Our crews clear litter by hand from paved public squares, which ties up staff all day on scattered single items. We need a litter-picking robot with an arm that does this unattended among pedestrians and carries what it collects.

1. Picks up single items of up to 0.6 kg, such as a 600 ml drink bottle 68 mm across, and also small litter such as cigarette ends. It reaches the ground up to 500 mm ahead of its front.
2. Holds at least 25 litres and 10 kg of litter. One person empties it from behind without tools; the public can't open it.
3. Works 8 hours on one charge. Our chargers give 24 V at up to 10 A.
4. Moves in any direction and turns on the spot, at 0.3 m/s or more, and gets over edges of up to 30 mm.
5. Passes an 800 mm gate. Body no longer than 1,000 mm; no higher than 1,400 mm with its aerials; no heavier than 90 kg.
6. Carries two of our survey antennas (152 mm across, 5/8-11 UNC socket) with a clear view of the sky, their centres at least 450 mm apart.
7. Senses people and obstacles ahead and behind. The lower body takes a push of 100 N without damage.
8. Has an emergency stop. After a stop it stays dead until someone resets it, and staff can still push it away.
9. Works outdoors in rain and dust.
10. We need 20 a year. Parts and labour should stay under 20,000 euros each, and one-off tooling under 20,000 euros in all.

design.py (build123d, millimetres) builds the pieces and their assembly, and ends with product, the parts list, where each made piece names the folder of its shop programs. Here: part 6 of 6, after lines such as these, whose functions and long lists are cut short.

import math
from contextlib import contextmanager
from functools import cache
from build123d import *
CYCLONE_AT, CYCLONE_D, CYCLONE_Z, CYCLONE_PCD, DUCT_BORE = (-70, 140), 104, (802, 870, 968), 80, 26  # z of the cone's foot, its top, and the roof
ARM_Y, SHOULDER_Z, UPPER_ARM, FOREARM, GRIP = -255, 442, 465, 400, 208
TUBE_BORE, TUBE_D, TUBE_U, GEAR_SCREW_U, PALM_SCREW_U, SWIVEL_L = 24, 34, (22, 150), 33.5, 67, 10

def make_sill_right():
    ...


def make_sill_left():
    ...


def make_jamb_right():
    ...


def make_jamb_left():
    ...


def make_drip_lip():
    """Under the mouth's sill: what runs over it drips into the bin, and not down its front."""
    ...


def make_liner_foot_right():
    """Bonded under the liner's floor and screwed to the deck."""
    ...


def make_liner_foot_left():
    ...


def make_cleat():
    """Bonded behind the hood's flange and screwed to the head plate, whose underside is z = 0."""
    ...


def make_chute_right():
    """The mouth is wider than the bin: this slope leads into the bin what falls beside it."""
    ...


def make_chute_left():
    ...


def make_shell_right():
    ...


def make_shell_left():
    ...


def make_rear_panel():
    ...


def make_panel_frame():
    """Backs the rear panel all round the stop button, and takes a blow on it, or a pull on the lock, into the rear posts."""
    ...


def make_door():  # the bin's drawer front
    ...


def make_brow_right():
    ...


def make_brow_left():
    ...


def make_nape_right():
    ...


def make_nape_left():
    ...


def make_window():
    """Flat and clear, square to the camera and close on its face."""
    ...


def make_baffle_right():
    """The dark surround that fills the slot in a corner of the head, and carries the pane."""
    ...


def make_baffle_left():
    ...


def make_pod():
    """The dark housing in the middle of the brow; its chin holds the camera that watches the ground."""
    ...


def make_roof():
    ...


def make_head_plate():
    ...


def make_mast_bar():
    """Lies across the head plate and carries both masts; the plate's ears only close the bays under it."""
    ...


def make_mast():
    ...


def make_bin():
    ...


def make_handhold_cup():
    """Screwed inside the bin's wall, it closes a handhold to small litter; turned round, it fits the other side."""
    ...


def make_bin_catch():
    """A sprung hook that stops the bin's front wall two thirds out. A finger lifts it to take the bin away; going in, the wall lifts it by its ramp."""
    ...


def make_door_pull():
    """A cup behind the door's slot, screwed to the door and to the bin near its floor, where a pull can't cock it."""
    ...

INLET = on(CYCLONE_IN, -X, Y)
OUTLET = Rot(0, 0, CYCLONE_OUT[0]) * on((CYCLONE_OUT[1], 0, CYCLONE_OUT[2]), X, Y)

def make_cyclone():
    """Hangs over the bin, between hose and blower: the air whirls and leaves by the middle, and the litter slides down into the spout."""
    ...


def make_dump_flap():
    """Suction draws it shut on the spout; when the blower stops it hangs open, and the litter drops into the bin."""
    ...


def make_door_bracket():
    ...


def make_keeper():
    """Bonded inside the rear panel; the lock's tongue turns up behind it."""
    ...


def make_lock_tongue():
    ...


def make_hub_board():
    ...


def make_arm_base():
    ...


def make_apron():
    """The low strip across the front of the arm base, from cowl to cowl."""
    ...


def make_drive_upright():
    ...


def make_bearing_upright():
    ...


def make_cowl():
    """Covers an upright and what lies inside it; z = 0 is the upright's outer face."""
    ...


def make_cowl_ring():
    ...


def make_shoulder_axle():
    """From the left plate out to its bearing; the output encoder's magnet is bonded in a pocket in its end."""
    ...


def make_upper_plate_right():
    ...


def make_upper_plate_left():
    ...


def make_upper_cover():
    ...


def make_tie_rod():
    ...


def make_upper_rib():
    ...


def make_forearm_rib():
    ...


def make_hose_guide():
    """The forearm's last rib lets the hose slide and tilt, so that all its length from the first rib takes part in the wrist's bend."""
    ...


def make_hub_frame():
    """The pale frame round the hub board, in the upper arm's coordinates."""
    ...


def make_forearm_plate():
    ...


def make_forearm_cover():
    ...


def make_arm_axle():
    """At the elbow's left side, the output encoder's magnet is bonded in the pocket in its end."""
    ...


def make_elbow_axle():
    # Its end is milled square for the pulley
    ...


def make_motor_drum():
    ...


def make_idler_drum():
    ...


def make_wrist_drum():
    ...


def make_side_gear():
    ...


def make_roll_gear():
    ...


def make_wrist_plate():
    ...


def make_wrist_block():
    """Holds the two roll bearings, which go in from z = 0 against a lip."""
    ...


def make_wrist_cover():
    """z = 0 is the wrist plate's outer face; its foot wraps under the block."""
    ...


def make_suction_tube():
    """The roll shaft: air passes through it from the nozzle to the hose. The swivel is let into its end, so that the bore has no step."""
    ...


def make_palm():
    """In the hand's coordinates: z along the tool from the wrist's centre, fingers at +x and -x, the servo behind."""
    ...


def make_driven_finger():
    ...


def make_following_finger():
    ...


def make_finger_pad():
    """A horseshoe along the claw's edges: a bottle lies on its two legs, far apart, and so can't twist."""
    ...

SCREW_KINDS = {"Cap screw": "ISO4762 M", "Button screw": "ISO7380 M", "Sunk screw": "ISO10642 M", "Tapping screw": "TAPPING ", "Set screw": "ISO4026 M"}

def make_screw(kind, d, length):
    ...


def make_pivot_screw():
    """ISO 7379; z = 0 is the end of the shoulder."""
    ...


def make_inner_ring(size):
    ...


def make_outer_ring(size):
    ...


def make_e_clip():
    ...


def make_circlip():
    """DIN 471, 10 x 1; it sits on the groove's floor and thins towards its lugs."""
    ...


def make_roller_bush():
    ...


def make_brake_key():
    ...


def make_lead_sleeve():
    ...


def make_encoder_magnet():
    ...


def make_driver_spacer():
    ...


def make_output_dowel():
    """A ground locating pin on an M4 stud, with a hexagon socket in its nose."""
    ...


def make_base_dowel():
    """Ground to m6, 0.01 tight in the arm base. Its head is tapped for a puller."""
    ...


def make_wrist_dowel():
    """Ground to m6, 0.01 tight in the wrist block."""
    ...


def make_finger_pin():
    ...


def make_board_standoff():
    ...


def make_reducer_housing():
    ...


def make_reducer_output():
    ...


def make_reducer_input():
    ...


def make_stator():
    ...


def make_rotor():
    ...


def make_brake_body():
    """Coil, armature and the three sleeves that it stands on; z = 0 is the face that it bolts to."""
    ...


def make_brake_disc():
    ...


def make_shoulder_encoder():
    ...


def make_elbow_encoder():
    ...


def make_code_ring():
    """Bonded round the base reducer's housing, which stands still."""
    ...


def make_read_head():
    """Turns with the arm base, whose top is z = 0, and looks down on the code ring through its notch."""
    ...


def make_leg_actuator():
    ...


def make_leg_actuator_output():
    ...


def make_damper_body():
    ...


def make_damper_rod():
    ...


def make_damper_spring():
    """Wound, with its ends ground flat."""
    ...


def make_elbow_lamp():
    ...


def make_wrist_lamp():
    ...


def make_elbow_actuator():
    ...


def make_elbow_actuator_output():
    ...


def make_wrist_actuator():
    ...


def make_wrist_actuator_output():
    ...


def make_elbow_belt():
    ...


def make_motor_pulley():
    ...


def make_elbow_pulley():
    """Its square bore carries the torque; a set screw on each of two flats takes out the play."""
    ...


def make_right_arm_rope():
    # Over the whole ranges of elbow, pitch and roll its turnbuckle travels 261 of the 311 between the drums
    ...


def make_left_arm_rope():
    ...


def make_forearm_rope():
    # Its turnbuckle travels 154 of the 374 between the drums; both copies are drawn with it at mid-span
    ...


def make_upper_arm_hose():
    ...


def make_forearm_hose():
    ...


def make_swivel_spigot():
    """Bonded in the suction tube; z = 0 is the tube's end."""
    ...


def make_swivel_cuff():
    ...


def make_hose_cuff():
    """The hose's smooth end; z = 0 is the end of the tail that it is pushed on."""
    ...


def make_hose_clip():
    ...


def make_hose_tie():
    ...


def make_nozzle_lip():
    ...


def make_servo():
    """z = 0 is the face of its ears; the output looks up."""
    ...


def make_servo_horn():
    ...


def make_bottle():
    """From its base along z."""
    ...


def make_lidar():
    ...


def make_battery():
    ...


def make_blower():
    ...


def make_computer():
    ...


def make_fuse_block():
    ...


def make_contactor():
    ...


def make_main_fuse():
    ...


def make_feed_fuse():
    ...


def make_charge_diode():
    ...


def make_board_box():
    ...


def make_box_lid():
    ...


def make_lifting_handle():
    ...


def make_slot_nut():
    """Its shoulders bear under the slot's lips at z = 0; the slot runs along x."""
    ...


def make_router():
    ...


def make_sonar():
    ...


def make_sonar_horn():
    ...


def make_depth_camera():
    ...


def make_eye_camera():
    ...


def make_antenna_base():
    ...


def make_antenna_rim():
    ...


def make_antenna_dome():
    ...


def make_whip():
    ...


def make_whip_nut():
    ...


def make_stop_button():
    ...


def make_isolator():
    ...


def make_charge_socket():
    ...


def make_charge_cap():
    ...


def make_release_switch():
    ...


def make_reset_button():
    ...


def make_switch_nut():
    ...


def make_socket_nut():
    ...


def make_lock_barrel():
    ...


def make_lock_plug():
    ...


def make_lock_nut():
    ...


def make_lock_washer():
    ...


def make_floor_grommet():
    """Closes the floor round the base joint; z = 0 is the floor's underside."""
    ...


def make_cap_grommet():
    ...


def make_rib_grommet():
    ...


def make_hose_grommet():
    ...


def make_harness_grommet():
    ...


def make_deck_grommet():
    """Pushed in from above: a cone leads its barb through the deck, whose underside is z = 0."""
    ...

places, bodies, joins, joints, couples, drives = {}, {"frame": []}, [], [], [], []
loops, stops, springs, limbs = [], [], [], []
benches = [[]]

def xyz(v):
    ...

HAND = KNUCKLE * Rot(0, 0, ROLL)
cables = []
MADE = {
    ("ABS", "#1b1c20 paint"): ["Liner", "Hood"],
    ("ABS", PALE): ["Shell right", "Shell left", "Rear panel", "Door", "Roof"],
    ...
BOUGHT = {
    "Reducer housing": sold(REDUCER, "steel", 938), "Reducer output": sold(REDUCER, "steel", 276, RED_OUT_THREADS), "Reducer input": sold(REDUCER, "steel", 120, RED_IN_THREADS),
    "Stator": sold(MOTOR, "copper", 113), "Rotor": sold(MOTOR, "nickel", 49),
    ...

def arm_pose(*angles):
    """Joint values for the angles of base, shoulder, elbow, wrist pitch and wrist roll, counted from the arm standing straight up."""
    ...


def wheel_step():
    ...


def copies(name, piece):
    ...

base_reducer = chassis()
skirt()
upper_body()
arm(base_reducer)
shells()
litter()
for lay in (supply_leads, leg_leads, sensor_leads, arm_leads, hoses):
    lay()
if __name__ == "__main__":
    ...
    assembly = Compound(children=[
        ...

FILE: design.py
        *copies("Chute right", make_chute_right()),  # Chute right
        *copies("Chute left", make_chute_left()),  # Chute left
        *copies("Drip lip", make_drip_lip()),  # Drip lip
        *copies("Liner foot right", make_liner_foot_right()),  # Liner foot right
        *copies("Liner foot left", make_liner_foot_left()),  # Liner foot left
        *copies("Cleat", make_cleat()),  # Cleat
        *copies("Sill right", make_sill_right()),  # Sill right
        *copies("Sill left", make_sill_left()),  # Sill left
        *copies("Jamb right", make_jamb_right()),  # Jamb right
        *copies("Jamb left", make_jamb_left()),  # Jamb left
        *copies("Head plate", make_head_plate()),  # Head plate
        *copies("Cyclone", make_cyclone()),  # Cyclone
        *copies("Dump flap", make_dump_flap()),  # Dump flap
        *copies("Mast", make_mast()),  # Mast
        *copies("Mast bar", make_mast_bar()),  # Mast bar
        *copies("Brow right", make_brow_right()),  # Brow right
        *copies("Pod", make_pod()),  # Pod
        *copies("Brow left", make_brow_left()),  # Brow left
        *copies("Baffle right", make_baffle_right()),  # Baffle right
        *copies("Baffle left", make_baffle_left()),  # Baffle left
        *copies("Window", make_window()),  # Window
        *copies("Nape right", make_nape_right()),  # Nape right
        *copies("Nape left", make_nape_left()),  # Nape left
        *copies("Roof", make_roof()),  # Roof
        *copies("Arm base", make_arm_base()),  # Arm base
        *copies("Apron", make_apron()),  # Apron
        *copies("Forearm rib", make_forearm_rib()),  # Forearm rib
        *copies("Hose guide", make_hose_guide()),  # Hose guide
        *copies("Forearm plate", make_forearm_plate()),  # Forearm plate
        *copies("Elbow axle", make_elbow_axle()),  # Elbow axle
        *copies("Idler drum", make_idler_drum()),  # Idler drum
        *copies("Arm axle", make_arm_axle()),  # Arm axle
        *copies("Wrist drum", make_wrist_drum()),  # Wrist drum
        *copies("Side gear", make_side_gear()),  # Side gear
        *copies("Wrist block", make_wrist_block()),  # Wrist block
        *copies("Suction tube", make_suction_tube()),  # Suction tube
        *copies("Roll gear", make_roll_gear()),  # Roll gear
        *copies("Palm", make_palm()),  # Palm
        *copies("Driven finger", make_driven_finger()),  # Driven finger
        *copies("Finger pad", make_finger_pad()),  # Finger pad
        *copies("Following finger", make_following_finger()),  # Following finger
        *copies("Forearm cover", make_forearm_cover()),  # Forearm cover
        *copies("Wrist plate", make_wrist_plate()),  # Wrist plate
        *copies("Wrist cover", make_wrist_cover()),  # Wrist cover
        *copies("Upper plate right", make_upper_plate_right()),  # Upper plate right

        *copies("Motor drum", make_motor_drum()),  # Motor drum
        *copies("Hub frame", make_hub_frame()),  # Hub frame
        *copies("Hub board", make_hub_board()),  # Hub board
        *copies("Upper rib", make_upper_rib()),  # Upper rib
        *copies("Tie rod", make_tie_rod()),  # Tie rod
        *copies("Upper plate left", make_upper_plate_left()),  # Upper plate left
        *copies("Shoulder axle", make_shoulder_axle()),  # Shoulder axle
        *copies("Upper cover", make_upper_cover()),  # Upper cover
        *copies("Drive upright", make_drive_upright()),  # Drive upright
        *copies("Bearing upright", make_bearing_upright()),  # Bearing upright
        *copies("Cowl", make_cowl()),  # Cowl
        *copies("Cowl ring", make_cowl_ring()),  # Cowl ring
        *copies("Shell right", make_shell_right()),  # Shell right
        *copies("Shell left", make_shell_left()),  # Shell left
        *copies("Door", make_door()),  # Door
        *copies("Door bracket", make_door_bracket()),  # Door bracket
        *copies("Door pull", make_door_pull()),  # Door pull
        *copies("Lock tongue", make_lock_tongue()),  # Lock tongue
        *copies("Handhold cup", make_handhold_cup()),  # Handhold cup
        *copies("Bin", make_bin()),  # Bin
        *copies("Bin catch", make_bin_catch()),  # Bin catch
        *copies("Panel frame", make_panel_frame()),  # Panel frame
        *copies("Rear panel", make_rear_panel()),  # Rear panel
        *copies("Keeper", make_keeper()),  # Keeper
        *copies("Damper body", make_damper_body()),  # Damper body
        *copies("Damper rod", make_damper_rod()),  # Damper rod
        *copies("Damper spring", make_damper_spring()),  # Damper spring
        *copies("E clip", make_e_clip()),  # E clip
        *copies("Leg actuator", make_leg_actuator()),  # Leg actuator
        *copies("Leg actuator output", make_leg_actuator_output()),  # Leg actuator output
        *copies("Roller bush", make_roller_bush()),  # Roller bush
        *copies("Pivot screw", make_pivot_screw()),  # Pivot screw
        *copies("Lidar", make_lidar()),  # Lidar
        *copies("Battery", make_battery()),  # Battery
        *copies("Reducer housing", make_reducer_housing()),  # Reducer housing
        *copies("Reducer output", make_reducer_output()),  # Reducer output
        *copies("Reducer input", make_reducer_input()),  # Reducer input
        *copies("Rotor", make_rotor()),  # Rotor
        *copies("Stator", make_stator()),  # Stator
        *copies("Lead sleeve", make_lead_sleeve()),  # Lead sleeve
        *copies("Bearing 688 inner ring", make_inner_ring("688")),  # Bearing 688 inner ring
        *copies("Bearing 688 outer ring", make_outer_ring("688")),  # Bearing 688 outer ring
        *copies("Brake key", make_brake_key()),  # Brake key
        *copies("Brake body", make_brake_body()),  # Brake body
        *copies("Brake disc", make_brake_disc()),  # Brake disc
        *copies("Encoder magnet", make_encoder_magnet()),  # Encoder magnet
        *copies("Driver spacer", make_driver_spacer()),  # Driver spacer
        *copies("Output dowel", make_output_dowel()),  # Output dowel
        *copies("Base dowel", make_base_dowel()),  # Base dowel
        *copies("Wrist dowel", make_wrist_dowel()),  # Wrist dowel
        *copies("Code ring", make_code_ring()),  # Code ring
        *copies("Read head", make_read_head()),  # Read head
        *copies("Cap grommet", make_cap_grommet()),  # Cap grommet
        *copies("Blower", make_blower()),  # Blower
        *copies("Computer", make_computer()),  # Computer
        *copies("Fuse block", make_fuse_block()),  # Fuse block
        *copies("Contactor", make_contactor()),  # Contactor
        *copies("Main fuse", make_main_fuse()),  # Main fuse
        *copies("Feed fuse", make_feed_fuse()),  # Feed fuse
        *copies("Charge diode", make_charge_diode()),  # Charge diode
        *copies("Board box", make_board_box()),  # Board box
        *copies("Box lid", make_box_lid()),  # Box lid
        *copies("Deck grommet", make_deck_grommet()),  # Deck grommet
        *copies("Lifting handle", make_lifting_handle()),  # Lifting handle
        *copies("Slot nut", make_slot_nut()),  # Slot nut
        *copies("Board standoff", make_board_standoff()),  # Board standoff
        *copies("Sonar", make_sonar()),  # Sonar
        *copies("Sonar horn", make_sonar_horn()),  # Sonar horn
        *copies("Hose grommet", make_hose_grommet()),  # Hose grommet
        *copies("Harness grommet", make_harness_grommet()),  # Harness grommet
        *copies("Floor grommet", make_floor_grommet()),  # Floor grommet
        *copies("Router", make_router()),  # Router
        *copies("Depth camera", make_depth_camera()),  # Depth camera
        *copies("Eye camera", make_eye_camera()),  # Eye camera
        *copies("Whip", make_whip()),  # Whip
        *copies("Whip nut", make_whip_nut()),  # Whip nut
        *copies("Antenna base", make_antenna_base()),  # Antenna base
        *copies("Antenna rim", make_antenna_rim()),  # Antenna rim
        *copies("Antenna dome", make_antenna_dome()),  # Antenna dome
        *copies("Forearm hose", make_forearm_hose()),  # Forearm hose
        *copies("Rib grommet", make_rib_grommet()),  # Rib grommet
        *copies("Bearing 6800 inner ring", make_inner_ring("6800")),  # Bearing 6800 inner ring
        *copies("Bearing 6800 outer ring", make_outer_ring("6800")),  # Bearing 6800 outer ring
        *copies("Circlip", make_circlip()),  # Circlip
        *copies("Forearm rope", make_forearm_rope()),  # Forearm rope
        *copies("Bearing 6806 inner ring", make_inner_ring("6806")),  # Bearing 6806 inner ring
        *copies("Bearing 6806 outer ring", make_outer_ring("6806")),  # Bearing 6806 outer ring
        *copies("Swivel spigot", make_swivel_spigot()),  # Swivel spigot
        *copies("Swivel cuff", make_swivel_cuff()),  # Swivel cuff
        *copies("Hose cuff", make_hose_cuff()),  # Hose cuff
        *copies("Hose clip", make_hose_clip()),  # Hose clip
        *copies("Hose tie", make_hose_tie()),  # Hose tie
        *copies("Finger pin", make_finger_pin()),  # Finger pin
        *copies("Servo", make_servo()),  # Servo
        *copies("Servo horn", make_servo_horn()),  # Servo horn
        *copies("Nozzle lip", make_nozzle_lip()),  # Nozzle lip
        *copies("Bearing 6803 inner ring", make_inner_ring("6803")),  # Bearing 6803 inner ring
        *copies("Bearing 6803 outer ring", make_outer_ring("6803")),  # Bearing 6803 outer ring
        *copies("Wrist actuator", make_wrist_actuator()),  # Wrist actuator
        *copies("Wrist actuator output", make_wrist_actuator_output()),  # Wrist actuator output
        *copies("Wrist lamp", make_wrist_lamp()),  # Wrist lamp
        *copies("Elbow actuator", make_elbow_actuator()),  # Elbow actuator
        *copies("Elbow actuator output", make_elbow_actuator_output()),  # Elbow actuator output
        *copies("Elbow lamp", make_elbow_lamp()),  # Elbow lamp
        *copies("Upper arm hose", make_upper_arm_hose()),  # Upper arm hose
        *copies("Right arm rope", make_right_arm_rope()),  # Right arm rope
        *copies("Left arm rope", make_left_arm_rope()),  # Left arm rope
        *copies("Elbow pulley", make_elbow_pulley()),  # Elbow pulley
        *copies("Motor pulley", make_motor_pulley()),  # Motor pulley
        *copies("Elbow belt", make_elbow_belt()),  # Elbow belt
        *copies("Shoulder encoder", make_shoulder_encoder()),  # Shoulder encoder
        *copies("Elbow encoder", make_elbow_encoder()),  # Elbow encoder
        *copies("Lock barrel", make_lock_barrel()),  # Lock barrel
        *copies("Lock plug", make_lock_plug()),  # Lock plug
        *copies("Lock nut", make_lock_nut()),  # Lock nut
        *copies("Lock washer", make_lock_washer()),  # Lock washer
        *copies("Stop button", make_stop_button()),  # Stop button
        *copies("Switch nut", make_switch_nut()),  # Switch nut
        *copies("Isolator", make_isolator()),  # Isolator
        *copies("Charge socket", make_charge_socket()),  # Charge socket
        *copies("Reset button", make_reset_button()),  # Reset button
        *copies("Release switch", make_release_switch()),  # Release switch
        *copies("Charge cap", make_charge_cap()),  # Charge cap
        *copies("Socket nut", make_socket_nut()),  # Socket nut
        *copies("Bottle", make_bottle()),  # Bottle
        *copies("Button screw M3x6", make_screw("Button screw", 3, 6)),  # Button screw M3x6
        *copies("Button screw M3x8", make_screw("Button screw", 3, 8)),  # Button screw M3x8
        *copies("Button screw M3x10", make_screw("Button screw", 3, 10)),  # Button screw M3x10
        *copies("Button screw M4x8", make_screw("Button screw", 4, 8)),  # Button screw M4x8
        *copies("Button screw M4x10", make_screw("Button screw", 4, 10)),  # Button screw M4x10
        *copies("Button screw M4x12", make_screw("Button screw", 4, 12)),  # Button screw M4x12
        *copies("Button screw M5x12", make_screw("Button screw", 5, 12)),  # Button screw M5x12
        *copies("Button screw M5x16", make_screw("Button screw", 5, 16)),  # Button screw M5x16
        *copies("Button screw M5x22", make_screw("Button screw", 5, 22)),  # Button screw M5x22
        *copies("Button screw M6x16", make_screw("Button screw", 6, 16)),  # Button screw M6x16
        *copies("Cap screw M2.5x8", make_screw("Cap screw", 2.5, 8)),  # Cap screw M2.5x8
        *copies("Cap screw M3x6", make_screw("Cap screw", 3, 6)),  # Cap screw M3x6
        *copies("Cap screw M3x8", make_screw("Cap screw", 3, 8)),  # Cap screw M3x8
        *copies("Cap screw M3x10", make_screw("Cap screw", 3, 10)),  # Cap screw M3x10
        *copies("Cap screw M3x12", make_screw("Cap screw", 3, 12)),  # Cap screw M3x12
        *copies("Cap screw M3x14", make_screw("Cap screw", 3, 14)),  # Cap screw M3x14
        *copies("Cap screw M3x16", make_screw("Cap screw", 3, 16)),  # Cap screw M3x16
        *copies("Cap screw M3x40", make_screw("Cap screw", 3, 40)),  # Cap screw M3x40
        *copies("Cap screw M4x10", make_screw("Cap screw", 4, 10)),  # Cap screw M4x10
        *copies("Cap screw M4x12", make_screw("Cap screw", 4, 12)),  # Cap screw M4x12
        *copies("Cap screw M4x14", make_screw("Cap screw", 4, 14)),  # Cap screw M4x14
        *copies("Cap screw M4x16", make_screw("Cap screw", 4, 16)),  # Cap screw M4x16
        *copies("Cap screw M5x16", make_screw("Cap screw", 5, 16)),  # Cap screw M5x16
        *copies("Cap screw M5x20", make_screw("Cap screw", 5, 20)),  # Cap screw M5x20
        *copies("Cap screw M6x30", make_screw("Cap screw", 6, 30)),  # Cap screw M6x30
        *copies("Set screw M4x10", make_screw("Set screw", 4, 10)),  # Set screw M4x10
        *copies("Sunk screw M3x12", make_screw("Sunk screw", 3, 12)),  # Sunk screw M3x12
        *copies("Sunk screw M4x10", make_screw("Sunk screw", 4, 10)),  # Sunk screw M4x10
        *copies("Sunk screw M4x12", make_screw("Sunk screw", 4, 12)),  # Sunk screw M4x12
        *copies("Sunk screw M4x16", make_screw("Sunk screw", 4, 16)),  # Sunk screw M4x16
        *copies("Sunk screw M4x20", make_screw("Sunk screw", 4, 20)),  # Sunk screw M4x20
        *copies("Sunk screw M5x20", make_screw("Sunk screw", 5, 20)),  # Sunk screw M5x20
        *copies("Sunk screw M5x25", make_screw("Sunk screw", 5, 25)),  # Sunk screw M5x25
        *copies("Sunk screw M6x25", make_screw("Sunk screw", 6, 25)),  # Sunk screw M6x25
        *copies("Tapping screw 2.2x6.5", make_screw("Tapping screw", 2.2, 6.5)),  # Tapping screw 2.2x6.5
        *copies("Tapping screw 2.9x9.5", make_screw("Tapping screw", 2.9, 9.5)),  # Tapping screw 2.9x9.5
        *copies("Tapping screw 2.9x13", make_screw("Tapping screw", 2.9, 13)),  # Tapping screw 2.9x13
        *copies("Tapping screw 3.5x13", make_screw("Tapping screw", 3.5, 13)),  # Tapping screw 3.5x13
        *copies("Tapping screw 3.5x16", make_screw("Tapping screw", 3.5, 16)),  # Tapping screw 3.5x16
    ])
    pieces = {name: {"folder": name.lower().replace(" ", "_"), "material": material, "finish": finish} for (material, finish), names in MADE.items() for name in names} | BOUGHT
    for name in places:
        kind, _, size = name.rpartition(" ")
        if kind in SCREW_KINDS:
            # Machine screws go in with medium thread locker
            pieces[name] = {"bought": SCREW_KINDS[kind] + size.lstrip("M"), "finish": "blackened steel" if kind == "Cap screw" else "stainless steel"}
    product = {
        "name": "Litter-picking robot with a five-axis arm",
        "yearly": 20,
        "pieces": pieces,
        "bodies": bodies,
        "joins": joins,
        "joints": joints,
        "stops": stops,
        "limbs": limbs,
        "loops": loops,
        "couples": couples,
        "springs": springs,
        "drives": drives,
        "carries": [{"on": ["Bin-1"], "newtons": 100}],
        "tools": [{"on": "Palm-1", "at": xyz((HAND * Pos(0, 0, GRIP)).position), "payload_kg": 0.6}],
        # 24 V battery rail, 60 A: battery, main fuse beside its socket, isolator, then two contactors in series and, by a 7.5 A fuse at the first one's stud, the power board;
        #   all returns meet on the distribution box's negative bus.
        #   The capped charge socket has a two-core lead of its own to the battery's fused charge port; a diode in it keeps the socket's contacts dead. The step-up charger that comes with the robot feeds it 29.2 V, 7 A.
        # 24 V drive rail behind the contactors, held under 60 A by the controller and clamped by surge diodes: the distribution box feeds, each by a fused lead with the CAN pair, eight leg actuators
        #   (16 A peak, driver, brake and encoder built in), the base joint's driver board (8 A), the output encoders of base and shoulder and the arm's hub board (16 A); and the blower (11 A).
        #   The hub board feeds, each by a 10 A fuse, the shoulder's driver board (8 A) and a chain of the elbow (4.5 A) and both wrist actuators (2 A each); and the elbow's encoder.
        #   Each driver board runs its motor's three phases (15 A peak), switches its brake and reads the rotor's magnet. Every arm axis knows its angle at switch-on.
        # 7.4 V, 3 A from the hub board: the gripper's servo.
        # 12 V, 5 A from the power board: computer, router, ultrasonic sensors; the computer feeds the scanner, and at 5 V the cameras and survey antennas.
        # Stop: the three stop buttons are wired in series; both contacts of each feed a self-holding relay on the power board, and through it both contactors' coils and the precharge switch. A stop cuts the drive rail
        #   and the brakes close. Only the reset button brings the relay back, and only if the mirror contacts show that both contactors opened; the computer runs on and reads both.
        #   It starts a precharge that ends by itself after a second, reads the rail, and then closes the contactors; when it opens them, the drives are dead.
        # Brake release: the key switch on the rear panel has a 3 A fuse of its own ahead of the stop chain. Held one way it frees the eight legs, so that the robot can be pushed;
        #   held the other way, base, shoulder and elbow. The drives stay dead. The computer parks with a tenth of the charge left, which is kept for this.
        "cables": cables,
        "order": benches[0],
        "show": [
            {"move": {**wheel_step(), **arm_pose(-25, 78, 66, 68, 0), "gripper": 12}, "seconds": 1.4},
            {"move": {"gripper": 0}, "seconds": 0.4},
            {"move": arm_pose(-25, 60, 66, 68, 0), "seconds": 0.5},
            {"move": arm_pose(11, 90, -113, -76, 84), "seconds": 1.9},
            {"move": arm_pose(-3, 82, -118, -33, 89), "seconds": 0.5},
            {"move": arm_pose(9, 39, -111, -76, 90), "seconds": 0.8},
            {"move": {"gripper": 14}, "seconds": 0.3},
            {"move": {"drop": 140}, "seconds": 0.4},
        ],
        "spec": {
            "grams": 75000,
            "volts": 24,
            "run_hours": 8,
            "flows": [{"of": "air", "bar": 0.1, "in": xyz((HAND * Pos(0, 0, TUBE_U[1] - 2)).position), "out": xyz((HAND * Pos(0, 0, TUBE_U[0] - SWIVEL_L + 2)).position), "bore": 20},
                      {"of": "air", "bar": 0.1, **{key: xyz((Pos(CYCLONE_AT) * end * Pos(0, 0, -2)).position) for key, end in (("in", INLET), ("out", OUTLET))}, "bore": 20}],
        },
    }
